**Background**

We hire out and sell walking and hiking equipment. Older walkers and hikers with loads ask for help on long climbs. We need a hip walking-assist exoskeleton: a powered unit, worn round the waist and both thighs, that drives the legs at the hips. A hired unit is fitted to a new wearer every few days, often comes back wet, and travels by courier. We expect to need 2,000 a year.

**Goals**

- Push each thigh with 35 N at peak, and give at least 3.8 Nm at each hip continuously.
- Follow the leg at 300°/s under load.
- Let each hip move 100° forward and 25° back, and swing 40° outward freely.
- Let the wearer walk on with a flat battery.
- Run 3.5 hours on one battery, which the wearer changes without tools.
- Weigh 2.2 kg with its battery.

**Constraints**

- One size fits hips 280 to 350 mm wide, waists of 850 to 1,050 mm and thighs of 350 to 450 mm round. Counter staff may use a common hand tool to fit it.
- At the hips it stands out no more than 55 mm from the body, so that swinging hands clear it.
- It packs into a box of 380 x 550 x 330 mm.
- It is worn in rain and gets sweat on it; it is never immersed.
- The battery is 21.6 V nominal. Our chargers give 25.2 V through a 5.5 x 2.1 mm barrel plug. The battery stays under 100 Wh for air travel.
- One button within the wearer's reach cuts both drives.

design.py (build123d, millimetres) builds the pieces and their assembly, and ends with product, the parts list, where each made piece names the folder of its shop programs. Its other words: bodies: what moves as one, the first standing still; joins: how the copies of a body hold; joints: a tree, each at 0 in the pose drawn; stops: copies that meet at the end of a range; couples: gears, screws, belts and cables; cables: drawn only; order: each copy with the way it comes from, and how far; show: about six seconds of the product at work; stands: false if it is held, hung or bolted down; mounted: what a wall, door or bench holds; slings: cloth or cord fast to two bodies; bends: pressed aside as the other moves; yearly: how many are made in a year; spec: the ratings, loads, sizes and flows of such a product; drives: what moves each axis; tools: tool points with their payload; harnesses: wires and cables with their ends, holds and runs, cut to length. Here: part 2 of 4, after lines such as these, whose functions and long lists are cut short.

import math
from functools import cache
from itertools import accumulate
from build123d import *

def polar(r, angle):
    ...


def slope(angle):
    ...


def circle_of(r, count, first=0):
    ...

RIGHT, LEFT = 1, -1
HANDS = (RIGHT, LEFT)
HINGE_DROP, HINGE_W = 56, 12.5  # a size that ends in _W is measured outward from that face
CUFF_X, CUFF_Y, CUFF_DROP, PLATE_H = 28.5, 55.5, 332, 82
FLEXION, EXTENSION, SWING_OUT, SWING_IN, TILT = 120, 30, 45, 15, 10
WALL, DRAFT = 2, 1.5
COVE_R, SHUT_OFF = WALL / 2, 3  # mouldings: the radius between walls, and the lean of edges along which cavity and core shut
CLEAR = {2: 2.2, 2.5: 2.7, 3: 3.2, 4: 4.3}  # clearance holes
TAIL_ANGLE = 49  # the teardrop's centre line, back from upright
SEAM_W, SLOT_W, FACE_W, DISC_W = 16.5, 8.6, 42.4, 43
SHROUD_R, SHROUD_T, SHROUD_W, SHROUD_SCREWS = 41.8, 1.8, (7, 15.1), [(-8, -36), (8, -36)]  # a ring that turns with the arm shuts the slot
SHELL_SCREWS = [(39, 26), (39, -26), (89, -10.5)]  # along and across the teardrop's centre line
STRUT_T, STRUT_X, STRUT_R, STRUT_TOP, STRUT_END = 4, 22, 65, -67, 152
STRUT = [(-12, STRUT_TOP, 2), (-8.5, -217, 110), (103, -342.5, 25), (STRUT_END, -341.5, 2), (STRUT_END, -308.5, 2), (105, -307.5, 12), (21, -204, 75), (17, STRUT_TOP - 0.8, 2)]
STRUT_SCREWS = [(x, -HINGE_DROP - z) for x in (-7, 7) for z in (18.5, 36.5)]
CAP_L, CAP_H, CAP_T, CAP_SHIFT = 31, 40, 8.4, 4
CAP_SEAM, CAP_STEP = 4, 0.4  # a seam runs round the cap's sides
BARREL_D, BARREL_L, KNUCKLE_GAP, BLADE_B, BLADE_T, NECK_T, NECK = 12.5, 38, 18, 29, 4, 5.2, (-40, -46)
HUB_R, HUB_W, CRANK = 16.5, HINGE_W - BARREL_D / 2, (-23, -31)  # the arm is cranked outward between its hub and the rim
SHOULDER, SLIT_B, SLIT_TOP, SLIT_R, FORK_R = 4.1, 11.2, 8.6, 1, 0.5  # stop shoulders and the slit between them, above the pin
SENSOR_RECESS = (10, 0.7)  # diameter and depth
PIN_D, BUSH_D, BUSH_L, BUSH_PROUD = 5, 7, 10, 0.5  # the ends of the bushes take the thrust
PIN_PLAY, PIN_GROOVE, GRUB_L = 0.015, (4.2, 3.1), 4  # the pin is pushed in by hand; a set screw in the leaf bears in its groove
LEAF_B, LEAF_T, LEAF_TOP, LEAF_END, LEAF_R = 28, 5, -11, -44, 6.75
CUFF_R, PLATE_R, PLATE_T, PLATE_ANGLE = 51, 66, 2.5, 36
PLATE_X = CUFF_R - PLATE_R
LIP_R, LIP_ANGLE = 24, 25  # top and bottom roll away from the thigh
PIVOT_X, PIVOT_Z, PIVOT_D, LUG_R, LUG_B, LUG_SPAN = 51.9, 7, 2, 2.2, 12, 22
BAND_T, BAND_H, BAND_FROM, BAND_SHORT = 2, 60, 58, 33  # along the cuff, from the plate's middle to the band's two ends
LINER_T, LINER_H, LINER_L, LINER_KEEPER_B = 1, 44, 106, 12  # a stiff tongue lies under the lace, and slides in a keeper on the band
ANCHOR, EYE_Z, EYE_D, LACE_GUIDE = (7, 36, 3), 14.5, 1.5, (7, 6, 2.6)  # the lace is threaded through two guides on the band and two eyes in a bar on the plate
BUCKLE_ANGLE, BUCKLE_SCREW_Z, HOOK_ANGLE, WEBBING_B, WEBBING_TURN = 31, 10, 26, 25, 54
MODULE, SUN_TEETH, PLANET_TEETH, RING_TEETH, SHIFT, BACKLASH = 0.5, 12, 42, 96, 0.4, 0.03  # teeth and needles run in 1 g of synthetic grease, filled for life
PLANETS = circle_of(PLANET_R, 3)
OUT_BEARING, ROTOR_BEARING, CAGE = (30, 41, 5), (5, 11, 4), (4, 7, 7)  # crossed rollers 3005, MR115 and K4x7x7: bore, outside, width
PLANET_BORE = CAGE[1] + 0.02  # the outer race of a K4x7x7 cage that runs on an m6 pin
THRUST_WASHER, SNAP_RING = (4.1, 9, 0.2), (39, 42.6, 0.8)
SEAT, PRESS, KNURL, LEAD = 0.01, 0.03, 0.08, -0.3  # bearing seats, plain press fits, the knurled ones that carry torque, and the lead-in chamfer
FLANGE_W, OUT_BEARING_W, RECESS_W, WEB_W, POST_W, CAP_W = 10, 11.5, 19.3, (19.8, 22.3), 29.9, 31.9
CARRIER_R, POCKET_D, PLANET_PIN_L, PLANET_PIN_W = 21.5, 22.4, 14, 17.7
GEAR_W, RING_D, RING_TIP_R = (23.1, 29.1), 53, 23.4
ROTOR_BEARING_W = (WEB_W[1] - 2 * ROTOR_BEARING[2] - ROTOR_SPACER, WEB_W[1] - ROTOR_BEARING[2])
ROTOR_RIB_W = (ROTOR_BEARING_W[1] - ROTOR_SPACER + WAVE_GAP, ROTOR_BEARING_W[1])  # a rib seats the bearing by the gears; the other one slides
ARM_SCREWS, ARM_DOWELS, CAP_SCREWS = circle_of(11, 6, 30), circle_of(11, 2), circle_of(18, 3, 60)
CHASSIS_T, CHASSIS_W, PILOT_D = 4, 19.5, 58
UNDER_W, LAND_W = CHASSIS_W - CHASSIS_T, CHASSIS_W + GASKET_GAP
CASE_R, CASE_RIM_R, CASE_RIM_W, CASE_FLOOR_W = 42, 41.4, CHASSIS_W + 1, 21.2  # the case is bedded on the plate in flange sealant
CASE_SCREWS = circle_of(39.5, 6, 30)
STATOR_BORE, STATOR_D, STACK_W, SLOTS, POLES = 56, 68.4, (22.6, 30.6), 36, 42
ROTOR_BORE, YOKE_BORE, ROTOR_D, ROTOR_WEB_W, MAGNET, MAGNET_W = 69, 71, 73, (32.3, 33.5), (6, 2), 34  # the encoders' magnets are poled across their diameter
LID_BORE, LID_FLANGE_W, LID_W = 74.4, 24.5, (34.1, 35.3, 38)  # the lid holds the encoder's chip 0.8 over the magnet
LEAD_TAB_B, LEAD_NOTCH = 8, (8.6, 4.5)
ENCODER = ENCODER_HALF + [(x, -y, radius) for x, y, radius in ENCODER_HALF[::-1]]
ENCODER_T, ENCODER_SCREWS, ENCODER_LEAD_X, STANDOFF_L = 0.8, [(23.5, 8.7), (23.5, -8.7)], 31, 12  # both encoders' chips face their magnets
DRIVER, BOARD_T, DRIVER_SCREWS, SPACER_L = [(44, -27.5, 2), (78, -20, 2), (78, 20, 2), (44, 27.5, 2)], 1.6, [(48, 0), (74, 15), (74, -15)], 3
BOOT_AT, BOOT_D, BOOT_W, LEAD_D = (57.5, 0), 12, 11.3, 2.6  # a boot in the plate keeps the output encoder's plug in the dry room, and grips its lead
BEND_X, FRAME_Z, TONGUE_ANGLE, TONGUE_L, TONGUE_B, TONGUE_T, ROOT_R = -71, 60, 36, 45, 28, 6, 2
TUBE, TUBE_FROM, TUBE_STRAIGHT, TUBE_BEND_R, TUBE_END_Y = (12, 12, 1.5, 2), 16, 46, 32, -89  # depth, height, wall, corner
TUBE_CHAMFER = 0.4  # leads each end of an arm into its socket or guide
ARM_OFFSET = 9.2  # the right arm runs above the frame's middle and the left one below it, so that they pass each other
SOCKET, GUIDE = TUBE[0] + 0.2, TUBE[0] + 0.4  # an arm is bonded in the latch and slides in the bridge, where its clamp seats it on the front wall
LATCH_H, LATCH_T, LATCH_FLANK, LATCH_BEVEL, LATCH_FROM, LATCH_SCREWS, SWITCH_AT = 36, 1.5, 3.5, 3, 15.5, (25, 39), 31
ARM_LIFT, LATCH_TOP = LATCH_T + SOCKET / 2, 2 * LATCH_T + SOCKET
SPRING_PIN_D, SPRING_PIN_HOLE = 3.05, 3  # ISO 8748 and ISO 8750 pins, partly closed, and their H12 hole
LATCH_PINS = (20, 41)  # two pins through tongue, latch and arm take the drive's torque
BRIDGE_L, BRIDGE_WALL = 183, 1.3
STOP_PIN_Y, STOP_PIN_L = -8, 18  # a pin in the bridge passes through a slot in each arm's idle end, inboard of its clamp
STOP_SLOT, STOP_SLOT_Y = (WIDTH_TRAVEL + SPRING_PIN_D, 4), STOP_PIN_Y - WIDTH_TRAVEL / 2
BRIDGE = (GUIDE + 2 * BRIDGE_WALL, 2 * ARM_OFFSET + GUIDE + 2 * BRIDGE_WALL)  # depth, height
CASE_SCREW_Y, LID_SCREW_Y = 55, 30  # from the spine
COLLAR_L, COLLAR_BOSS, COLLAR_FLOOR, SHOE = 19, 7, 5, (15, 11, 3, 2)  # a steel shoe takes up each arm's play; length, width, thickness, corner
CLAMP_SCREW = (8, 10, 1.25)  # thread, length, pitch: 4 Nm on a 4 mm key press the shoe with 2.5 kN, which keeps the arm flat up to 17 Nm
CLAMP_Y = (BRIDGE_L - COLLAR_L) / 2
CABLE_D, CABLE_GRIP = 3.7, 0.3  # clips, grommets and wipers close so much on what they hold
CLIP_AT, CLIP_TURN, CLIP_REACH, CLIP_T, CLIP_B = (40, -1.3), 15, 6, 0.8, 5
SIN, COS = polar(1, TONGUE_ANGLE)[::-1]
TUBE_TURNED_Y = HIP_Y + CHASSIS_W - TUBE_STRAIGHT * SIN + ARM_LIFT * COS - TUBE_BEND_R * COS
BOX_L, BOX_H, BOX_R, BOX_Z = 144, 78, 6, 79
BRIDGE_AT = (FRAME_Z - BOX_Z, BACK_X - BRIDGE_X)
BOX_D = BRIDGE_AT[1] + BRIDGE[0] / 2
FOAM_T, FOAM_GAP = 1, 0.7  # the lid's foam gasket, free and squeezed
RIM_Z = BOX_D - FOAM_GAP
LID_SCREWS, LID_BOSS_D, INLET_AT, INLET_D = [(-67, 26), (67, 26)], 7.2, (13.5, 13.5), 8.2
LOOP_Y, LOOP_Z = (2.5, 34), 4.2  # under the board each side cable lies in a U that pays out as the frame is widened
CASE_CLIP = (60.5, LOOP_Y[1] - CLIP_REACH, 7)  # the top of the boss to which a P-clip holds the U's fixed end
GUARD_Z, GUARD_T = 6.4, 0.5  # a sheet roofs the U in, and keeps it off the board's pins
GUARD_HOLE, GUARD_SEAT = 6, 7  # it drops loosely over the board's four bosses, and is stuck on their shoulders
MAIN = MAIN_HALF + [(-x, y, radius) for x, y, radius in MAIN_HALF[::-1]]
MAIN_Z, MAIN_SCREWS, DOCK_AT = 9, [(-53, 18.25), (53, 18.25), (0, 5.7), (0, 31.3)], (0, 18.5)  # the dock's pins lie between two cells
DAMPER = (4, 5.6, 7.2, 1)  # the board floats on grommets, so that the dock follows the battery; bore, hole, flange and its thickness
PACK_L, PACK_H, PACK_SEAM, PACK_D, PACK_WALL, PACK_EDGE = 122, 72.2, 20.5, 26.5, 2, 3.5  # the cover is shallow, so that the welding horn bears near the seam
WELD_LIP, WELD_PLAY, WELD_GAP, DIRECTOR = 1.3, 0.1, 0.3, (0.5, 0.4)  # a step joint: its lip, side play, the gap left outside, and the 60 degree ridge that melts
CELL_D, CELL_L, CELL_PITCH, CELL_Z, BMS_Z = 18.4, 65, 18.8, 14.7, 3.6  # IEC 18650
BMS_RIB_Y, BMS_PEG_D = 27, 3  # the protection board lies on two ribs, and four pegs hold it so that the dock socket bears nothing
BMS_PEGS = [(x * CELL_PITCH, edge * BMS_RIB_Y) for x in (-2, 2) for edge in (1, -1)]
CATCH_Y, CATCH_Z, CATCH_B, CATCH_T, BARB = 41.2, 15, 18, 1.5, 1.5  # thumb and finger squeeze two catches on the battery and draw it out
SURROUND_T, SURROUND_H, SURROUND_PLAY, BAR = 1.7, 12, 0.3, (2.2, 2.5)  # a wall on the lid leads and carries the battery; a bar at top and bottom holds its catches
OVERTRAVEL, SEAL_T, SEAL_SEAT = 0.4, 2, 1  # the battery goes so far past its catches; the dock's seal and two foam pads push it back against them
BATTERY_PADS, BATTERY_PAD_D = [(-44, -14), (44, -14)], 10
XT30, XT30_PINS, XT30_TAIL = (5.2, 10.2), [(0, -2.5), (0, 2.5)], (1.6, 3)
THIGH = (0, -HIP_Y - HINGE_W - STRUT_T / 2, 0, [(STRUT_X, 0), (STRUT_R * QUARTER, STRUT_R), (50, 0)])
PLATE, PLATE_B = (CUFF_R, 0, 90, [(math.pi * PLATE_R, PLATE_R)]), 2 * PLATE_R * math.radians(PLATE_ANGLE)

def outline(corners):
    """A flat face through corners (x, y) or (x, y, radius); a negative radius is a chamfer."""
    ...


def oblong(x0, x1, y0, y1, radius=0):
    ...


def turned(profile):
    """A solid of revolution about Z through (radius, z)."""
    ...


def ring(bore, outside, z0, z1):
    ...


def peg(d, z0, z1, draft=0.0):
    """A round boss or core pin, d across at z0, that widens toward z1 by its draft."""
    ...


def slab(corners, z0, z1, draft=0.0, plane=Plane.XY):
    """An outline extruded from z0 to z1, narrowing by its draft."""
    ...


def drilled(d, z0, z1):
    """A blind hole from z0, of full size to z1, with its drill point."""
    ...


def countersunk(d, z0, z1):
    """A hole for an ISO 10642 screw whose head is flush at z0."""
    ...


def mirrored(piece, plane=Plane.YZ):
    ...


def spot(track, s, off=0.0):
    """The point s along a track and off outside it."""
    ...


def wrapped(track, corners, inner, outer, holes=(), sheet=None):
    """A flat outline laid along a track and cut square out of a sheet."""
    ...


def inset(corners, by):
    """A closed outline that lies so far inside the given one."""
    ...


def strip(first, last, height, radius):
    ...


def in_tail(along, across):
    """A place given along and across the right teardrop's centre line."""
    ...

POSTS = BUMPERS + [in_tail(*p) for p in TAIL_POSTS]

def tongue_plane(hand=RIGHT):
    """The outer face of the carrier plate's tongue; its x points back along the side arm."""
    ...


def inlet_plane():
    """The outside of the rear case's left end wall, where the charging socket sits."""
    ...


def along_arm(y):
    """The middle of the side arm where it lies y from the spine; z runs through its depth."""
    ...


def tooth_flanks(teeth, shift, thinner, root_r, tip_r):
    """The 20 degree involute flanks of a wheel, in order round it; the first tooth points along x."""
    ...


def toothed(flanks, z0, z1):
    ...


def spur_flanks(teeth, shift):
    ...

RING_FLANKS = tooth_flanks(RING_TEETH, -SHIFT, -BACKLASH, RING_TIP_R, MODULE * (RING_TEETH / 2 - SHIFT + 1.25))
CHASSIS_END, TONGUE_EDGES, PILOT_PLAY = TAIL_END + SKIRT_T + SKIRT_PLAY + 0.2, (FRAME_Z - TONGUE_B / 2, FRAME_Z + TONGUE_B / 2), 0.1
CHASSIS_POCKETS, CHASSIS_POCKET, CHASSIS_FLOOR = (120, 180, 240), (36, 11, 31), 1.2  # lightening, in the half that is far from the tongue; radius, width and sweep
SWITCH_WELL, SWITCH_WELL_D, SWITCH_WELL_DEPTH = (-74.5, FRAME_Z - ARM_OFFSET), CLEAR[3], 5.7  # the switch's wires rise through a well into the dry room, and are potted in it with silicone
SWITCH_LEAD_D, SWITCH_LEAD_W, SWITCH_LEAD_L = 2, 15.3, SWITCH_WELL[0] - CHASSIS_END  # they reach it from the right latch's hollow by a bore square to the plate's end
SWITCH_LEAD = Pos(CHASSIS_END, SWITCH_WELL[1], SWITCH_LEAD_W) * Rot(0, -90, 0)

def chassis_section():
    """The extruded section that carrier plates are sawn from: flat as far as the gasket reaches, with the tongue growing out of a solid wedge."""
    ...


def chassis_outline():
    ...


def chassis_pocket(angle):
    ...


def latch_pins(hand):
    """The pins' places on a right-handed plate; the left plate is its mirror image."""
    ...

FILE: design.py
@cache
def carrier_plate(hand):
    low, high = TONGUE_EDGES
    with BuildPart() as part:
        with BuildSketch(Plane.XZ):
            add(chassis_section())
        extrude(amount=100, both=True)
        with BuildSketch():
            add(chassis_outline())
            add(outline(oblong(BEND_X - TONGUE_L, BEND_X, low, high)))
            Circle((PILOT_D + PILOT_PLAY) / 2, mode=Mode.SUBTRACT)
            with Locations(in_tail(*BOOT_AT)):
                Circle(BOOT_D / 2, mode=Mode.SUBTRACT)
        extrude(amount=30, both=True, mode=Mode.INTERSECT)
        for beside in ((-100, low), (high, 100)):
            add(slab(oblong(*beside, -30, UNDER_W, ROOT_R), BEND_X - TONGUE_L, 0, plane=Plane.YZ), mode=Mode.SUBTRACT)
        with BuildSketch(Plane.XY.offset(UNDER_W)):
            add([chassis_pocket(90 + TAIL_ANGLE + angle) for angle in CHASSIS_POCKETS])
        extrude(amount=CHASSIS_T - CHASSIS_FLOOR, dir=(0, 0, 1), mode=Mode.SUBTRACT)
        for places, hole in ((CASE_SCREWS, countersunk(2.5, UNDER_W, CHASSIS_W)), (SHELL_SCREWS, peg(CLEAR[3], UNDER_W, CHASSIS_W)), (DRIVER_SCREWS, peg(2.5, UNDER_W, CHASSIS_W))):
            with Locations(*[in_tail(*p) for p in places]):
                add(hole, mode=Mode.SUBTRACT)
        with Locations(*POSTS):
            add(countersunk(3, CHASSIS_W, UNDER_W), mode=Mode.SUBTRACT)
        with Locations(*[tongue_plane().location * Pos(a, 0) for a in LATCH_SCREWS]):
            add(peg(4, -TONGUE_T, 0), mode=Mode.SUBTRACT)
        with Locations(*latch_pins(hand)):
            add(peg(SPRING_PIN_HOLE, -TONGUE_T, 0), mode=Mode.SUBTRACT)
    return part.part


def make_carrier_plate_right():
    with BuildPart() as part:
        add(carrier_plate(RIGHT))
        with Locations(SWITCH_WELL):
            add(drilled(SWITCH_WELL_D, CHASSIS_W, CHASSIS_W - SWITCH_WELL_DEPTH), mode=Mode.SUBTRACT)
        with Locations(SWITCH_LEAD):
            add(peg(SWITCH_LEAD_D, -SWITCH_LEAD_L, 0), mode=Mode.SUBTRACT)
    return part.part


def make_carrier_plate_left():
    return mirrored(carrier_plate(LEFT))


SEAT_R, JOURNAL_R = (OUT_BEARING[1] - SEAT) / 2, OUT_BEARING[0] / 2 - SEAT  # the carrier slides into the inner ring, which the arm then clamps against its shoulder
INNER_SHOULDER_R, OUTER_SHOULDER_R, CASE_BOSS_R, CASE_BOSS_W = 16.5, 18.5, 22.3, 10.5
GROOVE_W = (OUT_BEARING_W + OUT_BEARING[2], OUT_BEARING_W + OUT_BEARING[2] + SNAP_RING[2])
HUB_SEAT_R, SPIGOT_R = STATOR_BORE / 2 - 0.05, LID_BORE / 2 - 0.03  # the ring gear swells the hub by 0.06, which leaves 0.04 for glue
CASE_BODY_SIDE = [(OUTER_SHOULDER_R, CASE_BOSS_W), (CASE_BOSS_R, CASE_BOSS_W, LEAD), (CASE_BOSS_R, SEAM_W), (PILOT_D / 2, SEAM_W, -0.5), (PILOT_D / 2, CHASSIS_W), (CASE_RIM_R, CHASSIS_W)]
CASE_MOTOR_SIDE = [(CASE_RIM_R, CASE_RIM_W), (SPIGOT_R, CASE_RIM_W), (SPIGOT_R, CASE_FLOOR_W, -0.2), (29, CASE_FLOOR_W), (29, STACK_W[0]), (HUB_SEAT_R, STACK_W[0]), (HUB_SEAT_R, STACK_W[1], LEAD)]
CASE_BORE = [(RING_D / 2, STACK_W[1], -0.5), (RING_D / 2, STACK_W[0]), (CARRIER_R + 1, STACK_W[0]), (CARRIER_R + 1, RECESS_W), (SEAT_R, RECESS_W, LEAD), (SEAT_R, OUT_BEARING_W), (OUTER_SHOULDER_R, OUT_BEARING_W)]


def make_drive_case():
    with BuildPart() as part:
        add(turned(CASE_BODY_SIDE + CASE_MOTOR_SIDE + CASE_BORE))
        add(peg(SNAP_RING[1], *GROOVE_W), mode=Mode.SUBTRACT)
        with Locations(*CASE_SCREWS):
            add(peg(CLEAR[2.5], CHASSIS_W, CASE_RIM_W), mode=Mode.SUBTRACT)
        with Locations(*ENCODER_SCREWS):
            add(peg(2.5, SEAM_W, STACK_W[0]), mode=Mode.SUBTRACT)
    return part.part


LID_R, LID_HOLE_D, LID_RECESS_W = LID_BORE / 2 + 1, 13, LID_W[2] - 1
LID = [(LID_BORE / 2, CASE_RIM_W, -0.2), (CASE_R, CASE_RIM_W, -0.8), (CASE_R, LID_FLANGE_W, LEAD), (LID_R, LID_FLANGE_W), (LID_R, LID_W[1], -0.5), (28.8, LID_W[1]), (27.8, LID_W[2]),
       (LID_HOLE_D / 2, LID_W[2]), (LID_HOLE_D / 2, LID_RECESS_W), (22, LID_RECESS_W), (23, LID_W[1]), (27, LID_W[1]), (28, LID_W[0]), (LID_BORE / 2, LID_W[0])]


def make_drive_lid():
    with BuildPart() as part:
        add(turned(LID))
        with Locations(*CASE_SCREWS):
            add(peg(2.5, CASE_RIM_W, LID_FLANGE_W), mode=Mode.SUBTRACT)
        with Locations(*ENCODER_SCREWS):
            add(peg(2.5, LID_W[0], LID_W[2]), mode=Mode.SUBTRACT)
        add(slab(oblong(30, 45, -LEAD_NOTCH[0] / 2, LEAD_NOTCH[0] / 2), CASE_RIM_W, CASE_RIM_W + LEAD_NOTCH[1]), mode=Mode.SUBTRACT)
    return part.part


RING_W, RING_SEAT_R = (STACK_W[0], STACK_W[0] + 6.6), (RING_D + KNURL) / 2
RING_BLANK = [(RING_TIP_R - 0.1, RING_W[0]), (RING_SEAT_R, RING_W[0], -0.4), (RING_SEAT_R, RING_W[1], LEAD), (RING_TIP_R - 0.1, RING_W[1], -0.5)]


def make_ring_gear():
    with BuildPart() as part:
        add(turned(RING_BLANK))
        add(toothed(RING_FLANKS, RING_W[0] - 1, RING_W[1] + 1), mode=Mode.SUBTRACT)
    return part.part


BONDED_SEAT_R, SLIDING_SEAT_R, CARRIER_BORE = ROTOR_BEARING[1] / 2 + SEAT, (ROTOR_BEARING[1] + SEAT / 2) / 2, 9.5  # no ring of the rotor's bearings is pressed
CARRIER = [(SLIDING_SEAT_R, FLANGE_W, LEAD), (JOURNAL_R, FLANGE_W, LEAD), (JOURNAL_R, GROOVE_W[0]), (INNER_SHOULDER_R, GROOVE_W[0]), (INNER_SHOULDER_R, WEB_W[0]), (CARRIER_R, WEB_W[0], LEAD), (CARRIER_R, POST_W),
           (14, POST_W), (14, WEB_W[1]), (BONDED_SEAT_R, WEB_W[1], LEAD), (BONDED_SEAT_R, ROTOR_RIB_W[1]), (CARRIER_BORE / 2, ROTOR_RIB_W[1]), (CARRIER_BORE / 2, ROTOR_RIB_W[0]), (SLIDING_SEAT_R, ROTOR_RIB_W[0])]
ARM_THREAD, DOWEL_DEPTH, POST_THREAD, CHIP_ROOM, PIN_SEAT_D = 7, 5, 5, 0.9, CAGE[0] - 0.02


def make_planet_carrier():
    with BuildPart() as part:
        add(turned(CARRIER))
        with Locations(*PLANETS):
            add(peg(POCKET_D, WEB_W[1], POST_W), mode=Mode.SUBTRACT)
            add(peg(PIN_SEAT_D, PLANET_PIN_W, WEB_W[1]), mode=Mode.SUBTRACT)
            add(peg(CAGE[0] - 0.2, PLANET_PIN_W - 0.5, PLANET_PIN_W), mode=Mode.SUBTRACT)
        for places, d, core, face, depth in ((ARM_SCREWS, 3, 2.5, FLANGE_W, ARM_THREAD), (ARM_DOWELS, 2.98, 2.8, FLANGE_W, DOWEL_DEPTH), (CAP_SCREWS, 2, 1.6, POST_W, -POST_THREAD)):
            with Locations(*places):
                add(peg(d, face, face + depth), mode=Mode.SUBTRACT)
                add(drilled(core, face, face + depth + math.copysign(CHIP_ROOM, depth)), mode=Mode.SUBTRACT)
    return part.part


CAP_BORE = 14  # the cap is pressed on the three planet pins, which locate it
CARRIER_CAP = [(CAP_BORE / 2, POST_W), (CARRIER_R, POST_W), (CARRIER_R, CAP_W, LEAD), (CAP_BORE / 2, CAP_W)]


def make_carrier_cap():
    with BuildPart() as part:
        add(turned(CARRIER_CAP))
        with Locations(*PLANETS):
            add(peg(PIN_SEAT_D, POST_W, CAP_W) + peg(PIN_SEAT_D, POST_W - LEAD, POST_W, 45), mode=Mode.SUBTRACT)
        with Locations(*CAP_SCREWS):
            add(countersunk(2, CAP_W, POST_W), mode=Mode.SUBTRACT)
    return part.part


PLANET_TIP_R, SUN_TIP_R = MODULE * (PLANET_TEETH / 2 - SHIFT + 1), MODULE * (SUN_TEETH / 2 + SHIFT + 1)
CAGE_W = ((WEB_W[1] + POST_W - CAGE[2]) / 2, (WEB_W[1] + POST_W + CAGE[2]) / 2)
PLANET_BLANK = [(PLANET_BORE / 2, CAGE_W[0], LEAD), (5, CAGE_W[0]), (5.5, GEAR_W[0]), (PLANET_TIP_R, GEAR_W[0]), (PLANET_TIP_R, GEAR_W[1]), (5.5, GEAR_W[1]), (5, CAGE_W[1]), (PLANET_BORE / 2, CAGE_W[1], LEAD)]
PLANET_HOLES, PLANET_HOLE_D = circle_of(6.7, 9), 3


def make_planet():
    with BuildPart() as part:
        add(toothed(spur_flanks(PLANET_TEETH, -SHIFT), *GEAR_W))
        add(peg(CAGE[1] + 2, *GEAR_W), mode=Mode.SUBTRACT)
        add(turned([c for c in PLANET_BLANK if c[0] < PLANET_TIP_R]))
        with Locations(*PLANET_HOLES):
            add(peg(PLANET_HOLE_D, *CAGE_W), mode=Mode.SUBTRACT)
    return part.part


SUN_W = (WEB_W[1], CAGE_W[1])
SHAFT_R, NOSE_R = (ROTOR_BEARING[0] - SEAT) / 2, (ROTOR_BEARING[0] + KNURL) / 2  # the inner rings slide on, and the screw in the shaft's end clamps them
SHAFT_END, NOSE_END, SHAFT_THREAD = ROTOR_BEARING_W[0] + 0.1, MAGNET_W - 0.1, 6.2
SUN_BLANK = [(0, SHAFT_END), (SHAFT_R, SHAFT_END, LEAD), (SHAFT_R, SUN_W[0]), (SUN_TIP_R, SUN_W[0], LEAD), (SUN_TIP_R, SUN_W[1], LEAD), (NOSE_R, SUN_W[1]), (NOSE_R, NOSE_END, LEAD), (0, NOSE_END)]


def make_sun_shaft():
    with BuildPart() as part:
        add(turned(SUN_BLANK))
        add(peg(10, *SUN_W) - toothed(tooth_flanks(SUN_TEETH, SHIFT, BACKLASH, SUN_TIP_R - 2.25 * MODULE, SUN_TIP_R + 0.05), SUN_W[0] - 1, SUN_W[1] + 1), mode=Mode.SUBTRACT)
        add(peg(2.5, SHAFT_END, SHAFT_END + SHAFT_THREAD), mode=Mode.SUBTRACT)
        add(drilled(2.05, SHAFT_END, SHAFT_END + SHAFT_THREAD + CHIP_ROOM), mode=Mode.SUBTRACT)
    return part.part


ROTOR_HUB_R, ROTOR_RIM_R = 5.5, YOKE_BORE / 2 - 0.02
ROTOR_DISC = [(ROTOR_BEARING[0] / 2, SUN_W[1], LEAD), (ROTOR_HUB_R, SUN_W[1]), (ROTOR_HUB_R, ROTOR_WEB_W[0]), (ROTOR_RIM_R, ROTOR_WEB_W[0], -0.2), (ROTOR_RIM_R, ROTOR_WEB_W[1]), (5, ROTOR_WEB_W[1]),
              (5, MAGNET_W + 1.5, LEAD), (MAGNET[0] / 2 + 0.025, MAGNET_W + 1.5), (MAGNET[0] / 2 + 0.025, MAGNET_W), (ROTOR_BEARING[0] / 2, MAGNET_W)]
ROTOR_VENTS, VENT_D = circle_of(22, 6), 16


def make_rotor_disc():
    with BuildPart() as part:
        add(turned(ROTOR_DISC))
        with Locations(*ROTOR_VENTS):
            add(peg(VENT_D, *ROTOR_WEB_W), mode=Mode.SUBTRACT)
    return part.part


def make_stator():
    with BuildPart() as part:
        add(turned([(STATOR_BORE / 2, STACK_W[0], LEAD), (29.5, STACK_W[0]), (29.5, STACK_W[1]), (STATOR_BORE / 2, STACK_W[1])]))
        with PolarLocations(0, SLOTS):
            add(slab(oblong(29.3, 33.3, -2.3, 2.3), STACK_W[0] - 1.1, STACK_W[1] + 1.1))
            add(slab(oblong(33.3, 35, -2.4, 2.4), *STACK_W))
        add(peg(STATOR_D, CASE_FLOOR_W, LID_W[0]), mode=Mode.INTERSECT)
        # lead-out tab and terminal block
        add(slab([(31, CASE_FLOOR_W), (CASE_R, CASE_FLOOR_W), (CASE_R, LID_FLANGE_W), (LID_BORE / 2, LID_FLANGE_W), (LID_BORE / 2, CASE_FLOOR_W + 0.9), (31, CASE_FLOOR_W + 0.9)], -LEAD_TAB_B / 2, LEAD_TAB_B / 2, plane=Plane.XZ))
    return part.part


def make_magnet_ring():
    with BuildPart() as part:
        add(ring(ROTOR_BORE, YOKE_BORE + 0.5, STACK_W[0], ROTOR_WEB_W[0]))
        with PolarLocations(YOKE_BORE / 2, POLES):
            Box(4, 0.7, 80, mode=Mode.SUBTRACT)
        add(ring(YOKE_BORE, ROTOR_D, STACK_W[0], ROTOR_WEB_W[1]))
    return part.part


SOCKET_PEG_D, DRIVER_PEGS, MAIN_PEGS = 3, [(51.5, -18.2), (73.4, 0)], [(35.4, 28.8), (-35.4, 28.8)]  # Micro-Fit 3.0
DOCK_HOLES = ([(DOCK_AT[0] + x, DOCK_AT[1] + y) for x, y in XT30_PINS], XT30_TAIL[0] + 0.2)


def bare_board(corners, thickness, *holes):
    with BuildPart() as part:
        with BuildSketch():
            add(outline(corners))
            for places, d in holes:
                with Locations(*places):
                    Circle(d / 2, mode=Mode.SUBTRACT)
        extrude(amount=thickness, dir=(0, 0, 1))
    return part.part


def make_encoder_board():
    return bare_board(ENCODER, ENCODER_T, (ENCODER_SCREWS, CLEAR[2.5]))


def make_driver_board():
    return bare_board(DRIVER, BOARD_T, (DRIVER_SCREWS, CLEAR[2.5]), (DRIVER_PEGS, SOCKET_PEG_D))


def make_main_board():
    return bare_board(MAIN, BOARD_T, (MAIN_SCREWS, DAMPER[1]), (MAIN_PEGS, SOCKET_PEG_D), DOCK_HOLES)


# ---- Hinge and leg
BLADE_W, NECK_W = ((HINGE_W - t / 2, HINGE_W + t / 2) for t in (BLADE_T, NECK_T))
HUB_SHOULDER = -math.sqrt(HUB_R ** 2 - BLADE_B ** 2 / 4)
ARM_FLANK = [(BLADE_B / 2, HUB_SHOULDER - 3), (BLADE_B / 2, 10 - HINGE_DROP, 4), (BARREL_L / 2, 5 - HINGE_DROP), (BARREL_L / 2, -HINGE_DROP - 8)]
PIN_AXIS = Pos(0, -HINGE_DROP, HINGE_W) * Rot(0, 90, 0)


def arm_section():
    """The extruded section that output arms are sawn from."""
    with BuildSketch() as sketch:
        add(outline([(HUB_R + 0.5, HUB_W), (HUB_R + 0.5, FLANGE_W), (CRANK[0], FLANGE_W, 3), (CRANK[1], BLADE_W[1], 6), (NECK[0], BLADE_W[1], 10), (NECK[1], NECK_W[1], 6), (-HINGE_DROP, NECK_W[1]),
                     (-HINGE_DROP, NECK_W[0]), (NECK[1], NECK_W[0], 6), (NECK[0], BLADE_W[0], 10), (CRANK[1] - 1, BLADE_W[0], 3), (CRANK[0] - 1, HUB_W, 6)]))
        with Locations((-HINGE_DROP, HINGE_W)):
            Circle(BARREL_D / 2)
        fillet(sketch.vertices().sort_by_distance((BARREL_D / 2 - HINGE_DROP, HINGE_W, 0))[:2], 3)
    return sketch.sketch


def arm_outline():
    with BuildSketch() as sketch:
        add(outline([*[(-c[0], *c[1:]) for c in ARM_FLANK], *ARM_FLANK[::-1], (HUB_R, 0), (-HUB_R, 0)]))
        with BuildLine():
            ThreePointArc((HUB_R, 0), (0, HUB_R), (-HUB_R, 0))
            Line((-HUB_R, 0), (HUB_R, 0))
        make_face()
    return sketch.sketch


def make_output_arm():
    with BuildPart() as part:
        with BuildSketch(Plane.YZ):
            add(arm_section())
        extrude(amount=BARREL_L, both=True)
        extrude(arm_outline(), amount=30, both=True, mode=Mode.INTERSECT)
        for width, top, corner in ((KNUCKLE_GAP, SHOULDER, FORK_R), (SLIT_B, SLIT_TOP, SLIT_R)):
            add(slab(oblong(-width / 2, width / 2, -HINGE_DROP - 10, top - HINGE_DROP, corner), 0, 25), mode=Mode.SUBTRACT)
        for z0, z1 in ((0, NECK_W[0]), (NECK_W[1], 25)):
            add(slab(oblong(-KNUCKLE_GAP / 2, KNUCKLE_GAP / 2, z0, z1, FORK_R), -NECK[1], HINGE_DROP, plane=Plane.XZ), mode=Mode.SUBTRACT)
        with Locations(PIN_AXIS):
            Cylinder(BUSH_D / 2, BARREL_L, mode=Mode.SUBTRACT)
            for end in HANDS:
                add(peg(BUSH_D, end * (BARREL_L / 2 + LEAD), end * BARREL_L / 2, 45), mode=Mode.SUBTRACT)
        with Locations(*SHROUD_SCREWS):
            add(peg(2.5, *NECK_W), mode=Mode.SUBTRACT)
        with Locations(*ARM_SCREWS):
            add(countersunk(3, HUB_W, FLANGE_W), mode=Mode.SUBTRACT)
        with Locations(*ARM_DOWELS):
            add(peg(3.02, HUB_W, FLANGE_W), mode=Mode.SUBTRACT)
        add(peg(SENSOR_RECESS[0], HUB_W, HUB_W + SENSOR_RECESS[1]), mode=Mode.SUBTRACT)
        add(peg(MAGNET[0] + 0.05, HUB_W, HUB_W + SENSOR_RECESS[1] + MAGNET[1]), mode=Mode.SUBTRACT)
    return part.part


def stop_notch(reach=8.0):
    """The sector in which the arm's shoulders swing; their flanks seat flat on a land at either end of the side swing."""
    land = lambda angle, along: tuple(Vector(along, math.copysign(NECK_T / 2, angle)).rotate(Axis.Z, angle))[:2]
    with BuildPart() as part:
        with BuildSketch(Plane.YZ.offset(SLIT_B / 2 - 0.4)):
            add(outline([land(-SWING_IN, 0), land(-SWING_IN, reach), (reach + 1, 0), (reach + 1, reach), land(SWING_OUT, reach), land(SWING_OUT, 0)]))
            Circle(SHOULDER - 0.35, mode=Mode.SUBTRACT)
        extrude(amount=5, dir=(1, 0, 0))
        fillet(part.edges().group_by(Axis.X)[0], 0.35)
        mirror(about=Plane.YZ)
    return part.part


LATTICE = [[(-2.5, -8.5), (2.5, -8.5), (6, -4.5), (6, 4.5), (2.5, 8.5), (-2.5, 8.5), (-6, 4.5), (-6, -4.5)],
           *[[(-2.5 * k, 10.5 * k), (2.5 * k, 10.5 * k), (6.5 * k, 14.8 * k), (-6.5 * k, 14.8 * k)] for k in (1, -1)],
           *[[(8 * k, -4.5 * k), (12.2 * k, -8.5 * k), (12.2 * k, 8.5 * k), (8 * k, 4.5 * k)] for k in (1, -1)]]
LEAF_KNUCKLE = KNUCKLE_GAP / 2 - BUSH_PROUD - 0.1

def leaf_blank(stock=0.0):
    with BuildPart() as part:
        Cylinder(LEAF_R, 2 * (LEAF_KNUCKLE + stock), rotation=(0, 90, 0))
        neck = LEAF_KNUCKLE - 0.6
        flank = [(LEAF_B / 2, LEAF_END, 1.5), (LEAF_B / 2, LEAF_TOP, 1.5), (neck, LEAF_TOP, 2.5), (neck, 0)]
        add(slab(flank + [(-c[0], *c[1:]) for c in flank[::-1]], 0, -LEAF_T, 3))
        add(stop_notch(), mode=Mode.SUBTRACT)
        with Locations((0, (LEAF_TOP + LEAF_END) / 2)):
            for pocket in LATTICE:
                add(slab([(x, y, 0.8) for x, y in pocket], -LEAF_T, -2, 7), mode=Mode.SUBTRACT)
        fillet([edge for edge in part.edges() if all(abs((edge @ t).Z + 2) < 0.001 for t in (0, 0.5, 1))], 0.45)
    return part.part


def make_hinge_leaf():
    with BuildPart() as part:
        add(leaf_blank())
        with Locations(Rot(0, 90, 0)):
            Cylinder(PIN_D / 2, BARREL_L, mode=Mode.SUBTRACT)
            for end in HANDS:
                add(peg(PIN_D, end * (LEAF_KNUCKLE + LEAD), end * LEAF_KNUCKLE, 45), mode=Mode.SUBTRACT)
        add(peg(3, -LEAF_R, 0), mode=Mode.SUBTRACT)
        with Locations(*[(x, z + HINGE_DROP) for x, z in STRUT_SCREWS]):
            Cylinder(1.5, 3 * LEAF_T, mode=Mode.SUBTRACT)
    return part.part


PIN_R = (PIN_D - PIN_PLAY) / 2
HINGE_PIN = [(0, -BARREL_L / 2), (PIN_R, -BARREL_L / 2, -0.5), (PIN_R, BARREL_L / 2, -0.5), (0, BARREL_L / 2)]


def make_hinge_pin():
    with BuildPart() as part:
        add(turned(HINGE_PIN))
        add(ring(PIN_GROOVE[0], BUSH_D, -PIN_GROOVE[1] / 2, PIN_GROOVE[1] / 2), mode=Mode.SUBTRACT)
    return part.part


@cache
def make_strut_right():
    with BuildPart() as part:
        add(wrapped(THIGH, STRUT, -STRUT_T / 2, STRUT_T / 2))
        with Locations(*[Pos(x, THIGH[1], z) * Rot(90, 0, 0) for x, z in STRUT_SCREWS]):
            add(countersunk(3, STRUT_T / 2, -STRUT_T / 2), mode=Mode.SUBTRACT)
    return part.part


def make_strut_left():
    return mirrored(make_strut_right(), Plane.XZ)


CAP_X = STRUT_X + STRUT_R - CUFF_X - PIVOT_X  # from the tilt pin to the middle of the strut


def cap_pocket(beyond=0.0):
    """The strut's end with its glue gap."""
    floor = spot(THIGH, STRUT_END)[1] + CUFF_Y
    depth = floor + CAP_SHIFT + CAP_L / 2 + beyond
    half_t, half_h = (size + depth * slope(0.6) for size in (STRUT_T / 2 + 0.05, CAP_H / 2 - 2.7))
    return slab(oblong(CAP_X - half_t, CAP_X + half_t, -half_h, half_h), depth - floor, -floor, 0.6, Plane.XZ)


def lug(y0, y1, way, length):
    """A pivot lug along Y whose foot lies toward way along X."""
    flare = LUG_R / math.cos(math.radians(8))
    with BuildPart() as part:
        add(slab([(way * length, flare + length * slope(8)), (way * length, -flare - length * slope(8)), (-way * LUG_R, LUG_R * slope(8) - flare, LUG_R - 0.1), (-way * LUG_R, flare - LUG_R * slope(8), LUG_R - 0.1)], -y1 - 1, -y0 + 1, plane=Plane.XZ))
        add(slab(oblong(y0, y1, -5, 5), way * length, -way * 3, 1, Plane.YZ), mode=Mode.INTERSECT)
    return part.part


def cap_blank():
    back = CAP_X - CAP_T / 2
    edge = oblong(-CAP_SHIFT - CAP_L / 2, CAP_L / 2 - CAP_SHIFT, -CAP_H / 2, CAP_H / 2, 2.3)
    with BuildPart() as part:
        add(slab(inset(edge, CAP_STEP), back, back + CAP_T, DRAFT, Plane.YZ))
        fillet(part.edges().group_by(Axis.X)[-1], 1.4)
        add(slab(edge, back, back + CAP_SEAM, DRAFT, Plane.YZ))
        add(lug(-LUG_B / 2, LUG_B / 2, 1, back + 0.5))
        add(cap_pocket(), mode=Mode.SUBTRACT)
    return part.part


def make_strut_cap():
    with BuildPart() as part:
        add(cap_blank())
        Cylinder(PIVOT_D / 2 + 0.05, LUG_SPAN, rotation=(90, 0, 0), mode=Mode.SUBTRACT)
    return part.part


def plate_face(under=0.0):
    """All that lies inside the thigh plate's outer face, whose top and bottom roll outward."""
    r, roll = PLATE_R - under, LIP_R + under
    knee, lip = BAND_H / 2 + roll * slope(LIP_ANGLE / 2), r + 20 * slope(LIP_ANGLE)
    return turned([(0, -knee - 20), (lip, -knee - 20), (r, -knee, roll), (r, knee, roll), (lip, knee + 20), (0, knee + 20)]).rotate(Axis.Z, 180).translate((PLATE_X, 0, 0))


# one plate serves both legs: the buckle's catch is screwed to its inner pair of holes, and the lace anchor to the outer pair
SCREW_PROUD = 0.1
PLATE_HOLES = [Pos(PLATE_X, 0, z) * Rot(0, 0, edge * BUCKLE_ANGLE) * Pos(PLATE_R - PLATE_T - SCREW_PROUD, 0, 0) * Rot(0, -90, 0) for edge in (1, -1) for z in (-BUCKLE_SCREW_Z, BUCKLE_SCREW_Z)]
ANCHOR_SEAT = Pos(PLATE_X, 0) * Rot(0, 0, -BUCKLE_ANGLE) * Plane.YZ.offset(PLATE_R + LINER_T).location  # on the tongue: x toward the plate's middle, y up


def eyed(size, eyes):
    """A bar with holes for the lace along x."""
    with BuildPart() as part:
        Box(*size, align=(Align.CENTER, Align.CENTER, Align.MIN))
        with Locations(*[Pos(0, y, size[2] / 2) * Rot(0, end * 90, 0) for y in eyes for end in (1, -1)]):
            add(peg(EYE_D, 0, size[0] / 2) + peg(EYE_D, size[0] / 2 - 0.2, size[0] / 2, 45), mode=Mode.SUBTRACT)
    return part.part


def make_lace_anchor():
    """It also clamps the tongue to the plate."""
    with BuildPart() as part:
        add(eyed(ANCHOR, (-EYE_Z, EYE_Z)))
        with GridLocations(1, 2 * BUCKLE_SCREW_Z, 1, 2):
            add(peg(2.5, 0, ANCHOR[2]), mode=Mode.SUBTRACT)
    return part.part


def pivot_window():
    return slab(oblong(-LUG_B / 2 - 0.2, LUG_B / 2 + 0.2, PIVOT_Z - 3.5, PIVOT_Z + 3.5, 0.8), CUFF_R + 1, CUFF_R - 4, 1, Plane.YZ)


def plate_blank():
    with BuildPart() as part:
        add(wrapped(PLATE, strip(-PLATE_B / 2, PLATE_B / 2, PLATE_H, 10), -PLATE_T, 5, sheet=plate_face() - plate_face(PLATE_T)))
        with Locations((PIVOT_X, 0, PIVOT_Z)):
            add(lug(LUG_B / 2 + 0.3, LUG_SPAN / 2, -1, 2.6))
            add(lug(-LUG_SPAN / 2, -LUG_B / 2 - 0.3, -1, 2.6))
        add(pivot_window(), mode=Mode.SUBTRACT)
    return part.part


def make_thigh_plate():
    with BuildPart() as part:
        add(plate_blank())
        with Locations((PIVOT_X, 0, PIVOT_Z)):
            Cylinder(PIVOT_D / 2 - 0.025, LUG_SPAN + 2, rotation=(90, 0, 0), mode=Mode.SUBTRACT)
        with Locations(*PLATE_HOLES):
            add(countersunk(2.5, 0, -PLATE_T - 1), mode=Mode.SUBTRACT)
    return part.part


# ---- Latch and rear frame
def guide(y, size):
    """The bore that takes a side arm, y off the frame's middle."""
    return oblong(y - size / 2, y + size / 2, -size / 2, size / 2, 1)


def latch_section():
    """An extrusion with a socket for the side arm and a hollow for the switch; it is screwed and pinned to the tongue, and is no quick release"""
    half = LATCH_H / 2
    flank = [(half - LATCH_FLANK, 0, 0.4), (half - LATCH_FLANK, -CHASSIS_T, 0.5), (half, -CHASSIS_T, 0.5), (half, LATCH_TOP - LATCH_BEVEL, 1), (half - LATCH_BEVEL, LATCH_TOP, 1)]
    with BuildSketch() as sketch:
        add(outline(flank + [(-y, z, radius) for y, z, radius in flank[::-1]]))
        with Locations((0, ARM_LIFT)):
            add(outline(guide(-ARM_OFFSET, SOCKET)), mode=Mode.SUBTRACT)
            add(outline(oblong(ARM_OFFSET - SOCKET / 2, half - LATCH_FLANK, -SOCKET / 2, SOCKET / 2, 1)), mode=Mode.SUBTRACT)
    return sketch.sketch


SWITCH_SEAT = Pos(SWITCH_AT, LATCH_H / 2, 5.8) * Rot(-90, 0, 0)


def clip_seat(hand):
    """On the latch's top: z up, x along the cable."""
    along, inward = polar(1, CLIP_TURN)
    return Plane((CLIP_AT[0], -hand * LATCH_H / 2, CLIP_AT[1]), x_dir=(hand * along, 0, -hand * inward), z_dir=(0, -hand, 0)).location


def latch(hand):
    with BuildPart() as part:
        with BuildSketch(Plane.YZ):
            add(latch_section())
        extrude(amount=TONGUE_L, dir=(1, 0, 0))
        split(bisect_by=Plane((LATCH_FROM, 0, 0), z_dir=(COS, 0, SIN)))
        with Locations(*[(a, 0) for a in LATCH_SCREWS]):
            add(peg(CLEAR[4], 0, LATCH_TOP), mode=Mode.SUBTRACT)
        with Locations(*[(a, -ARM_OFFSET) for a in LATCH_PINS]):
            add(peg(SPRING_PIN_HOLE, 0, ARM_LIFT), mode=Mode.SUBTRACT)
        with Locations(clip_seat(hand)):
            add(peg(2.5, -LATCH_FLANK - 0.5, 0), mode=Mode.SUBTRACT)
    return part.part


def make_latch_left():
    return latch(LEFT)


def make_latch_right():
    """It also carries the power switch, under the wearer's right hand."""
    with BuildPart() as part:
        add(latch(RIGHT))
        with Locations(SWITCH_SEAT):
            add(peg(6, -LATCH_FLANK - 0.5, 0), mode=Mode.SUBTRACT)
    return part.part


def tube_section(depth, height, wall, corner):
    with BuildSketch() as sketch:
        RectangleRounded(height, depth, corner)
        RectangleRounded(height - 2 * wall, depth - 2 * wall, corner - wall, mode=Mode.SUBTRACT)
    return sketch.sketch


ARM_TONGUE = along_arm(0).inverse()


def make_side_arm():
    """Its long leg lies along x, with the origin at the spine."""
    start, bend = (ARM_TONGUE * Pos(a, -ARM_OFFSET, ARM_LIFT) for a in (TUBE_FROM, TUBE_STRAIGHT))
    with BuildPart() as part:
        with BuildLine():
            Line((-TUBE_END_Y, 0), (-TUBE_TURNED_Y, 0))
            TangentArc((-TUBE_TURNED_Y, 0), bend.position, tangent=(-1, 0, 0))
            Line(bend.position, start.position)
        with BuildSketch(Plane.YZ.offset(-TUBE_END_Y)):
            add(tube_section(*TUBE))
        sweep()
        chamfer([edge for end in part.faces() if end.inner_wires() for edge in end.outer_wire().edges()], TUBE_CHAMFER)
        with Locations(*[ARM_TONGUE * Pos(a, -ARM_OFFSET) for a in LATCH_PINS]):
            add(peg(SPRING_PIN_HOLE, 0, ARM_LIFT), mode=Mode.SUBTRACT)
        with BuildSketch(Plane.XZ):
            with Locations((-STOP_SLOT_Y, 0)):
                SlotOverall(*STOP_SLOT)
        extrude(amount=TUBE[1], both=True, mode=Mode.SUBTRACT)
    return part.part


def bridge_section():
    """An extrusion with a guide for each side arm; the ribs between them take the case's screws"""
    with BuildSketch() as sketch:
        RectangleRounded(BRIDGE[1], BRIDGE[0], 2)
        for hand in HANDS:
            add(outline(guide(hand * ARM_OFFSET, GUIDE)), mode=Mode.SUBTRACT)
            with Locations((hand * 3.7, 0)):
                RectangleRounded(5.8, 7, 0.8, mode=Mode.SUBTRACT)
    return sketch.sketch


STOP_PINS = [Pos(hand * STOP_PIN_Y, hand * BRIDGE[1] / 2, (TUBE[0] - GUIDE) / 2) * Rot(90 * hand, 0, 0) for hand in HANDS]
SHOE_HOLES, SHOE_PLAY = [(hand * CLAMP_Y, hand * ARM_OFFSET) for hand in HANDS], 0.1
BRIDGE_THREADS = [(hand * y, 0) for hand in HANDS for y in (CASE_SCREW_Y, LID_SCREW_Y)]


def shoe_outline(play=0.0):
    length, width, _, corner = SHOE
    return outline(oblong(-length / 2 - play, length / 2 + play, -width / 2 - play, width / 2 + play, corner + play))


def make_rear_bridge():
    with BuildPart() as part:
        with BuildSketch(Plane.YZ):
            add(bridge_section())
        extrude(amount=BRIDGE_L / 2, both=True)
        with BuildSketch(Plane.XY.offset(GUIDE / 2 - 1)):
            with Locations(*SHOE_HOLES):
                add(shoe_outline(SHOE_PLAY))
        extrude(amount=BRIDGE[0], mode=Mode.SUBTRACT)
        with Locations(*BRIDGE_THREADS):
            Cylinder(1.5, BRIDGE[0], mode=Mode.SUBTRACT)
        with Locations(*STOP_PINS):
            add(peg(SPRING_PIN_HOLE, 0, STOP_PIN_L), mode=Mode.SUBTRACT)
    return part.part


SHOE_TOP = TUBE[0] - GUIDE / 2 + SHOE[2]
COLLAR_TOP = SHOE_TOP + 0.7 + COLLAR_BOSS


def collar_section():
    """An extruded ring that is bonded on the bridge's end, thickest in line with the screw, whose whole force it carries"""
    half_d, half_h = (size / 2 + 0.08 for size in BRIDGE)
    floor = -half_d - COLLAR_FLOOR
    with BuildSketch() as sketch:
        add(outline([(-half_h - 2, -half_d - 2, 3), (0, floor, 8), (half_h + 2, floor, 4), (half_h + 2, COLLAR_TOP, 5), (2, COLLAR_TOP, 8), (-half_h - 2, half_d + 2, 3)]))
        RectangleRounded(2 * half_h, 2 * half_d, 2, mode=Mode.SUBTRACT)
        add(outline(oblong(ARM_OFFSET - SHOE[1] / 2 - 0.3, ARM_OFFSET + SHOE[1] / 2 + 0.3, 0, COLLAR_TOP - COLLAR_BOSS, 0.5)), mode=Mode.SUBTRACT)
    return sketch.sketch


def make_clamp_collar():
    with BuildPart() as part:
        with BuildSketch(Plane.YZ):
            add(collar_section())
        extrude(amount=COLLAR_L / 2, both=True)
        with Locations((0, ARM_OFFSET)):
            add(peg(CLAMP_SCREW[0], 0, COLLAR_TOP), mode=Mode.SUBTRACT)
    return part.part


def make_clamp_shoe():
    with BuildPart() as part:
        with BuildSketch():
            add(shoe_outline())
        extrude(amount=SHOE[2])
    return part.part


# ---- Rear case and battery
def tray(length, height, radius, rim, floor, less=0.0):
    """A rounded box that narrows from its rim to its floor."""
    return slab(oblong(less - length / 2, length / 2 - less, less - height / 2, height / 2 - less, radius - less), rim, floor, DRAFT)


BRIDGE_SCREWS = [(hand * CASE_SCREW_Y, BRIDGE_AT[0]) for hand in HANDS]
LID_HOLES = LID_SCREWS + [(hand * LID_SCREW_Y, BRIDGE_AT[0]) for hand in HANDS]
BRIDGE_SEAT, CHANNEL_LOW, CHANNEL_TOP = BOX_D - BRIDGE[0], BRIDGE_AT[0] - BRIDGE[1] / 2 - 0.15, BRIDGE_AT[0] + BRIDGE[1] / 2 + 0.15
PORT_R, NOTCH_R = CABLE_D / 2 + 0.2, 2
BRIDGE_CHANNEL, CABLE_PORT = (CHANNEL_LOW, CHANNEL_TOP, BRIDGE_SEAT), (LOOP_Y[0] - PORT_R, LOOP_Y[0] + PORT_R, LOOP_Z - PORT_R)  # two flanks and the floor
PARTITION, DAMPER_TOP = (CHANNEL_TOP + 0.1, 0.2), MAIN_Z + BOARD_T + DAMPER[3]


def end_notches():
    """The bridge's channel and the cable's port in both end walls; their flanks lean, as the mould shuts along them."""
    top, foot = BOX_D + 1, NOTCH_R * slope(SHUT_OFF)
    with BuildPart() as part:
        for low, high, floor in (BRIDGE_CHANNEL, CABLE_PORT):
            flare = (top - floor) * slope(SHUT_OFF) - foot
            add(slab([(low + foot, floor, NOTCH_R), (high - foot, floor, NOTCH_R), (high + flare, top), (low - flare, top)], -BOX_L, BOX_L, plane=Plane.YZ))
        add(slab(oblong(2 * WALL - BOX_L / 2, BOX_L / 2 - 2 * WALL, -BOX_H, BOX_H), 0, top, DRAFT), mode=Mode.SUBTRACT)
        add(slab(oblong(-WALL - BOX_L / 2, BOX_L / 2 + WALL, -BOX_H, BOX_H), top, 0, SHUT_OFF), mode=Mode.INTERSECT)
    return part.solids()


def case_blank():
    with BuildPart() as rooms:  # a partition shuts the board's room off from the bridge's
        add(tray(BOX_L, BOX_H, BOX_R, RIM_Z, WALL, WALL))
        add(slab(oblong(-BOX_L, BOX_L, *PARTITION), WALL, RIM_Z, 0.7), mode=Mode.SUBTRACT)
        fillet([edge for edge in rooms.edges().filter_by_position(Axis.Y, *PARTITION) if WALL + COVE_R < edge.center().Z < RIM_Z - COVE_R], 1.2 * COVE_R)
        fillet(rooms.edges().group_by(Axis.Z)[0], COVE_R)
    with BuildPart() as part:
        add(tray(BOX_L, BOX_H, BOX_R, RIM_Z, 0))
        fillet(part.edges().group_by(Axis.Z)[0], 2)
        add(rooms.part, mode=Mode.SUBTRACT)
        add(end_notches(), mode=Mode.SUBTRACT)
        # ribs and bosses bear the bridge, the guard, the board, the clips and the lid, and part the two cables
        with Locations(*[(x, BRIDGE_AT[0]) for x in (-42, -14, 14, 42)]):
            add(slab(oblong(-0.7, 0.7, -14, 14), WALL, BRIDGE_SEAT, 1))
        add(slab(oblong(-0.7, 0.7, MAIN_SCREWS[2][1], MAIN_SCREWS[3][1]), WALL, GUARD_Z, 1))
        with Locations(*[(hand * (CASE_CLIP[0] + 3), CASE_CLIP[1] - 0.6) for hand in HANDS]):
            add(slab(oblong(-1.8, 1.8, -1, 1), WALL, CASE_CLIP[2] - 0.5, 1))
        with Locations(*[(hand * CASE_CLIP[0], CASE_CLIP[1]) for hand in HANDS]):
            add(peg(4.8, CASE_CLIP[2], WALL, 1))
            add(peg(1.7, 1.5, CASE_CLIP[2], 0.6), mode=Mode.SUBTRACT)
        with Locations(*BRIDGE_SCREWS):
            add(peg(7.5, BRIDGE_SEAT, WALL, 3))
            add(countersunk(3, 0, BRIDGE_SEAT), mode=Mode.SUBTRACT)
        with Locations(*MAIN_SCREWS):
            add(peg(GUARD_SEAT, GUARD_Z, WALL, 1))
            add(peg(DAMPER[1] - 0.3, MAIN_Z - DAMPER[3], GUARD_Z, 1))
            add(peg(DAMPER[0], DAMPER_TOP, WALL, 0.6))
            add(peg(1.7, 3, DAMPER_TOP, 0.6), mode=Mode.SUBTRACT)
        with Locations(*LID_SCREWS):
            add(peg(LID_BOSS_D, BOX_D, WALL, 0.6))
            add(peg(3.55, WALL, BOX_D, 0.6), mode=Mode.SUBTRACT)
    return part.part


def lid_gasket_outline():
    with BuildSketch() as sketch:
        for less, mode in ((0, Mode.ADD), (WALL, Mode.SUBTRACT)):
            x, low, high = BOX_L / 2 - less, PARTITION[0] + less, BOX_H / 2 - less
            add(outline([(-x, low, 0.5), (x, low, 0.5), (x, high, BOX_R - less), (-x, high, BOX_R - less)]), mode=mode)
        with Locations(*LID_SCREWS):
            Circle(LID_BOSS_D / 2, mode=Mode.SUBTRACT)
    return sketch.sketch


def make_lid_gasket():
    with BuildPart() as part:
        extrude(lid_gasket_outline(), amount=FOAM_T)
    return part.part


def guard_outline():
    with BuildSketch() as sketch:
        add(outline(MAIN))
        with Locations(*MAIN_SCREWS):
            Circle(GUARD_HOLE / 2, mode=Mode.SUBTRACT)
    return sketch.sketch


def make_cable_guard():
    with BuildPart() as part:
        extrude(guard_outline(), amount=GUARD_T, dir=(0, 0, 1))
    return part.part


WIPER_T = 3


def wiper_outline():
    """Felt that fills a cable's port; it presses the cable on the port's floor, and wipes it as it slides"""
    flank = [(PORT_R + 0.2 + z * slope(SHUT_OFF), z) for z in (0.6, RIM_Z - LOOP_Z)]
    with BuildSketch() as sketch:
        add(outline(flank + [(-y, z) for y, z in flank[::-1]]))
        with Locations((0, CABLE_D / 2 - PORT_R - CABLE_GRIP)):
            Circle(CABLE_D / 2, mode=Mode.SUBTRACT)
    return sketch.sketch


def make_cable_wiper():
    with BuildPart() as part:
        extrude(wiper_outline(), amount=WIPER_T / 2, both=True)
    return part.part


def make_rear_case():
    with BuildPart() as part:
        add(case_blank())
        with Locations(inlet_plane().location):
            Cylinder(INLET_D / 2, 3 * WALL, mode=Mode.SUBTRACT)
    return part.part


BAR_Y, BAR_Z, DOCK_PLAY, DOCK_SEAL_B = CATCH_Y + SURROUND_PLAY, WALL + CATCH_Z + OVERTRAVEL, 0.6, 2.5


def round_dock(more):
    (x, y), half_l, half_h = DOCK_AT, XT30[0] / 2 + more, XT30[1] / 2 + more
    return oblong(x - half_l, x + half_l, y - half_h, y + half_h, more + 0.2)


def catch_window(edge):
    """The opening under a bar, through which the mould forms its underside."""
    y0, y1 = sorted((edge * (BAR_Y - 0.6), edge * (BAR_Y + 2 * BAR[0])))
    return slab(inset(oblong(-CATCH_B / 2 - 0.6, CATCH_B / 2 + 0.6, y0, y1), -BAR_Z * slope(SHUT_OFF)), 0, BAR_Z, SHUT_OFF)


def make_rear_lid():
    top, bar_top = WALL + SURROUND_H, BAR_Z + BAR[1]
    with BuildPart() as bay:
        add(tray(PACK_L, PACK_H, BOX_R, WALL + PACK_SEAM, WALL, -SURROUND_PLAY))
        fillet(bay.edges().group_by(Axis.Z)[0], COVE_R)
    with BuildPart() as lane:
        add(slab(oblong(-CATCH_B / 2 - 0.5, CATCH_B / 2 + 0.5, -BAR_Y - 0.05, BAR_Y + 0.05), bar_top, WALL, 1))
        fillet(lane.edges().group_by(Axis.Z)[0].filter_by(Axis.Y), COVE_R)
    with BuildPart() as part:
        add(tray(BOX_L, BOX_H, BOX_R, 0, WALL))
        fillet(part.edges().group_by(Axis.Z)[-1], 0.4)
        add(slab(oblong(-PACK_L / 2 - SURROUND_T, PACK_L / 2 + SURROUND_T, -PACK_H / 2 - SURROUND_T, PACK_H / 2 + SURROUND_T, BOX_R + SURROUND_T), top, 0, -0.7))
        fillet(part.faces().filter_by(Plane.XY).sort_by(Axis.Z)[1].inner_wires()[0].edges(), COVE_R / 2)
        add(slab(oblong(-CATCH_B / 2 - 3, CATCH_B / 2 + 3, -BAR_Y - BAR[0] - 0.3, BAR_Y + BAR[0] + 0.3, 1), 0, bar_top, 1))
        add([lane.part, bay.part], mode=Mode.SUBTRACT)
        add(slab(oblong(-PACK_L / 2 - 0.7, PACK_L / 2 + 0.7, -PACK_H / 2 - 0.7, PACK_H / 2 + 0.7, BOX_R + 0.7), top, top - 2, 30), mode=Mode.SUBTRACT)
        add(slab(oblong(-PACK_L / 2 - 0.7, PACK_L / 2 + 0.7, -PACK_H / 2 - 0.7, PACK_H / 2 + 0.7, BOX_R + 0.7), top, bar_top, -15), mode=Mode.SUBTRACT)
        for edge in (1, -1):
            add(catch_window(edge), mode=Mode.SUBTRACT)
        with Locations(*LID_HOLES):
            add(countersunk(3, WALL, 0), mode=Mode.SUBTRACT)
        with Locations(*BATTERY_PADS):
            add(peg(BATTERY_PAD_D + 0.4, WALL - SEAL_SEAT, WALL, 5), mode=Mode.SUBTRACT)
        add(slab(round_dock(DOCK_PLAY + DOCK_SEAL_B + 0.3), WALL, WALL - SEAL_SEAT, 5), mode=Mode.SUBTRACT)
        add(slab(round_dock(DOCK_PLAY + 0.2), WALL, 0, 5), mode=Mode.SUBTRACT)
    return part.part


def dock_seal_outline():
    return outline(round_dock(DOCK_PLAY + DOCK_SEAL_B)) - outline(round_dock(DOCK_PLAY))


def make_dock_seal():
    with BuildPart() as part:
        extrude(dock_seal_outline(), amount=SEAL_T)
    return part.part


def dock_opening():
    return slab(round_dock(DOCK_PLAY + 0.1), PACK_WALL, 0, 3)


CATCH = [(PACK_H / 2 - 2, 0), (CATCH_Y - 0.9, 0, 1.5), (CATCH_Y - 0.2, CATCH_Z - 4.5), (CATCH_Y + BARB, CATCH_Z - 0.5), (CATCH_Y + BARB, CATCH_Z), (CATCH_Y, CATCH_Z), (CATCH_Y - 0.15, PACK_D, 0.5),
         (CATCH_Y - CATCH_T + 0.1, PACK_D, 0.5), (CATCH_Y - CATCH_T - 0.1, CATCH_Z), (CATCH_Y - CATCH_T - 0.8, PACK_WALL, 0.8), (PACK_H / 2 + 0.2, PACK_WALL, 0.8), (PACK_H / 2, PACK_SEAM), (PACK_H / 2 - 2, PACK_SEAM)]


def catch_lane(y0, y1):
    """The width of the catches, drafted both ways from the seam."""
    flank = [(CATCH_B / 2 - PACK_SEAM * slope(SHUT_OFF), 0), (CATCH_B / 2, PACK_SEAM), (CATCH_B / 2 - 0.2, PACK_D + 1)]
    return slab(flank + [(-x, z) for x, z in flank[::-1]], -y0, -y1, plane=Plane.XZ)


def energy_director():
    """The ridge on the base's lip, drawn as moulded; welding melts it into the cover."""
    (width, height), top, middle = DIRECTOR, PACK_SEAM + WELD_LIP, 0.75 * PACK_WALL
    line = lambda less: oblong(less - PACK_L / 2, PACK_L / 2 - less, less - PACK_H / 2, PACK_H / 2 - less, BOX_R - less)
    return slab(line(middle - width / 2), top, top + height, 30) - slab(line(middle + width / 2), top, top + height, -30)


def make_battery_base():
    with BuildPart() as room:
        add(tray(PACK_L, PACK_H, BOX_R, PACK_SEAM + WELD_LIP, PACK_WALL, PACK_WALL))
        fillet(room.edges().group_by(Axis.Z)[0], COVE_R)
    with BuildPart() as part:
        add(tray(PACK_L, PACK_H, BOX_R, PACK_SEAM, 0))
        fillet(part.edges().group_by(Axis.Z)[0], 1.5)
        for edge in (1, -1):
            add(slab([(edge * c[0], *c[1:]) for c in CATCH], -CATCH_B, CATCH_B, plane=Plane.YZ) & catch_lane(-BOX_H, BOX_H))
        add(tray(PACK_L, PACK_H, BOX_R, PACK_SEAM, PACK_SEAM + WELD_LIP, (PACK_WALL + WELD_PLAY) / 2))
        add(room.part, mode=Mode.SUBTRACT)
        add(energy_director())
        with GridLocations(1, 2 * BMS_RIB_Y, 1, 2):
            add(slab(oblong(-54, 54, -0.6, 0.6), PACK_WALL, BMS_Z, 1))
        with Locations(*BMS_PEGS):
            add(peg(BMS_PEG_D, BMS_Z + 2, PACK_WALL, 1))
        add(dock_opening(), mode=Mode.SUBTRACT)
    return part.part
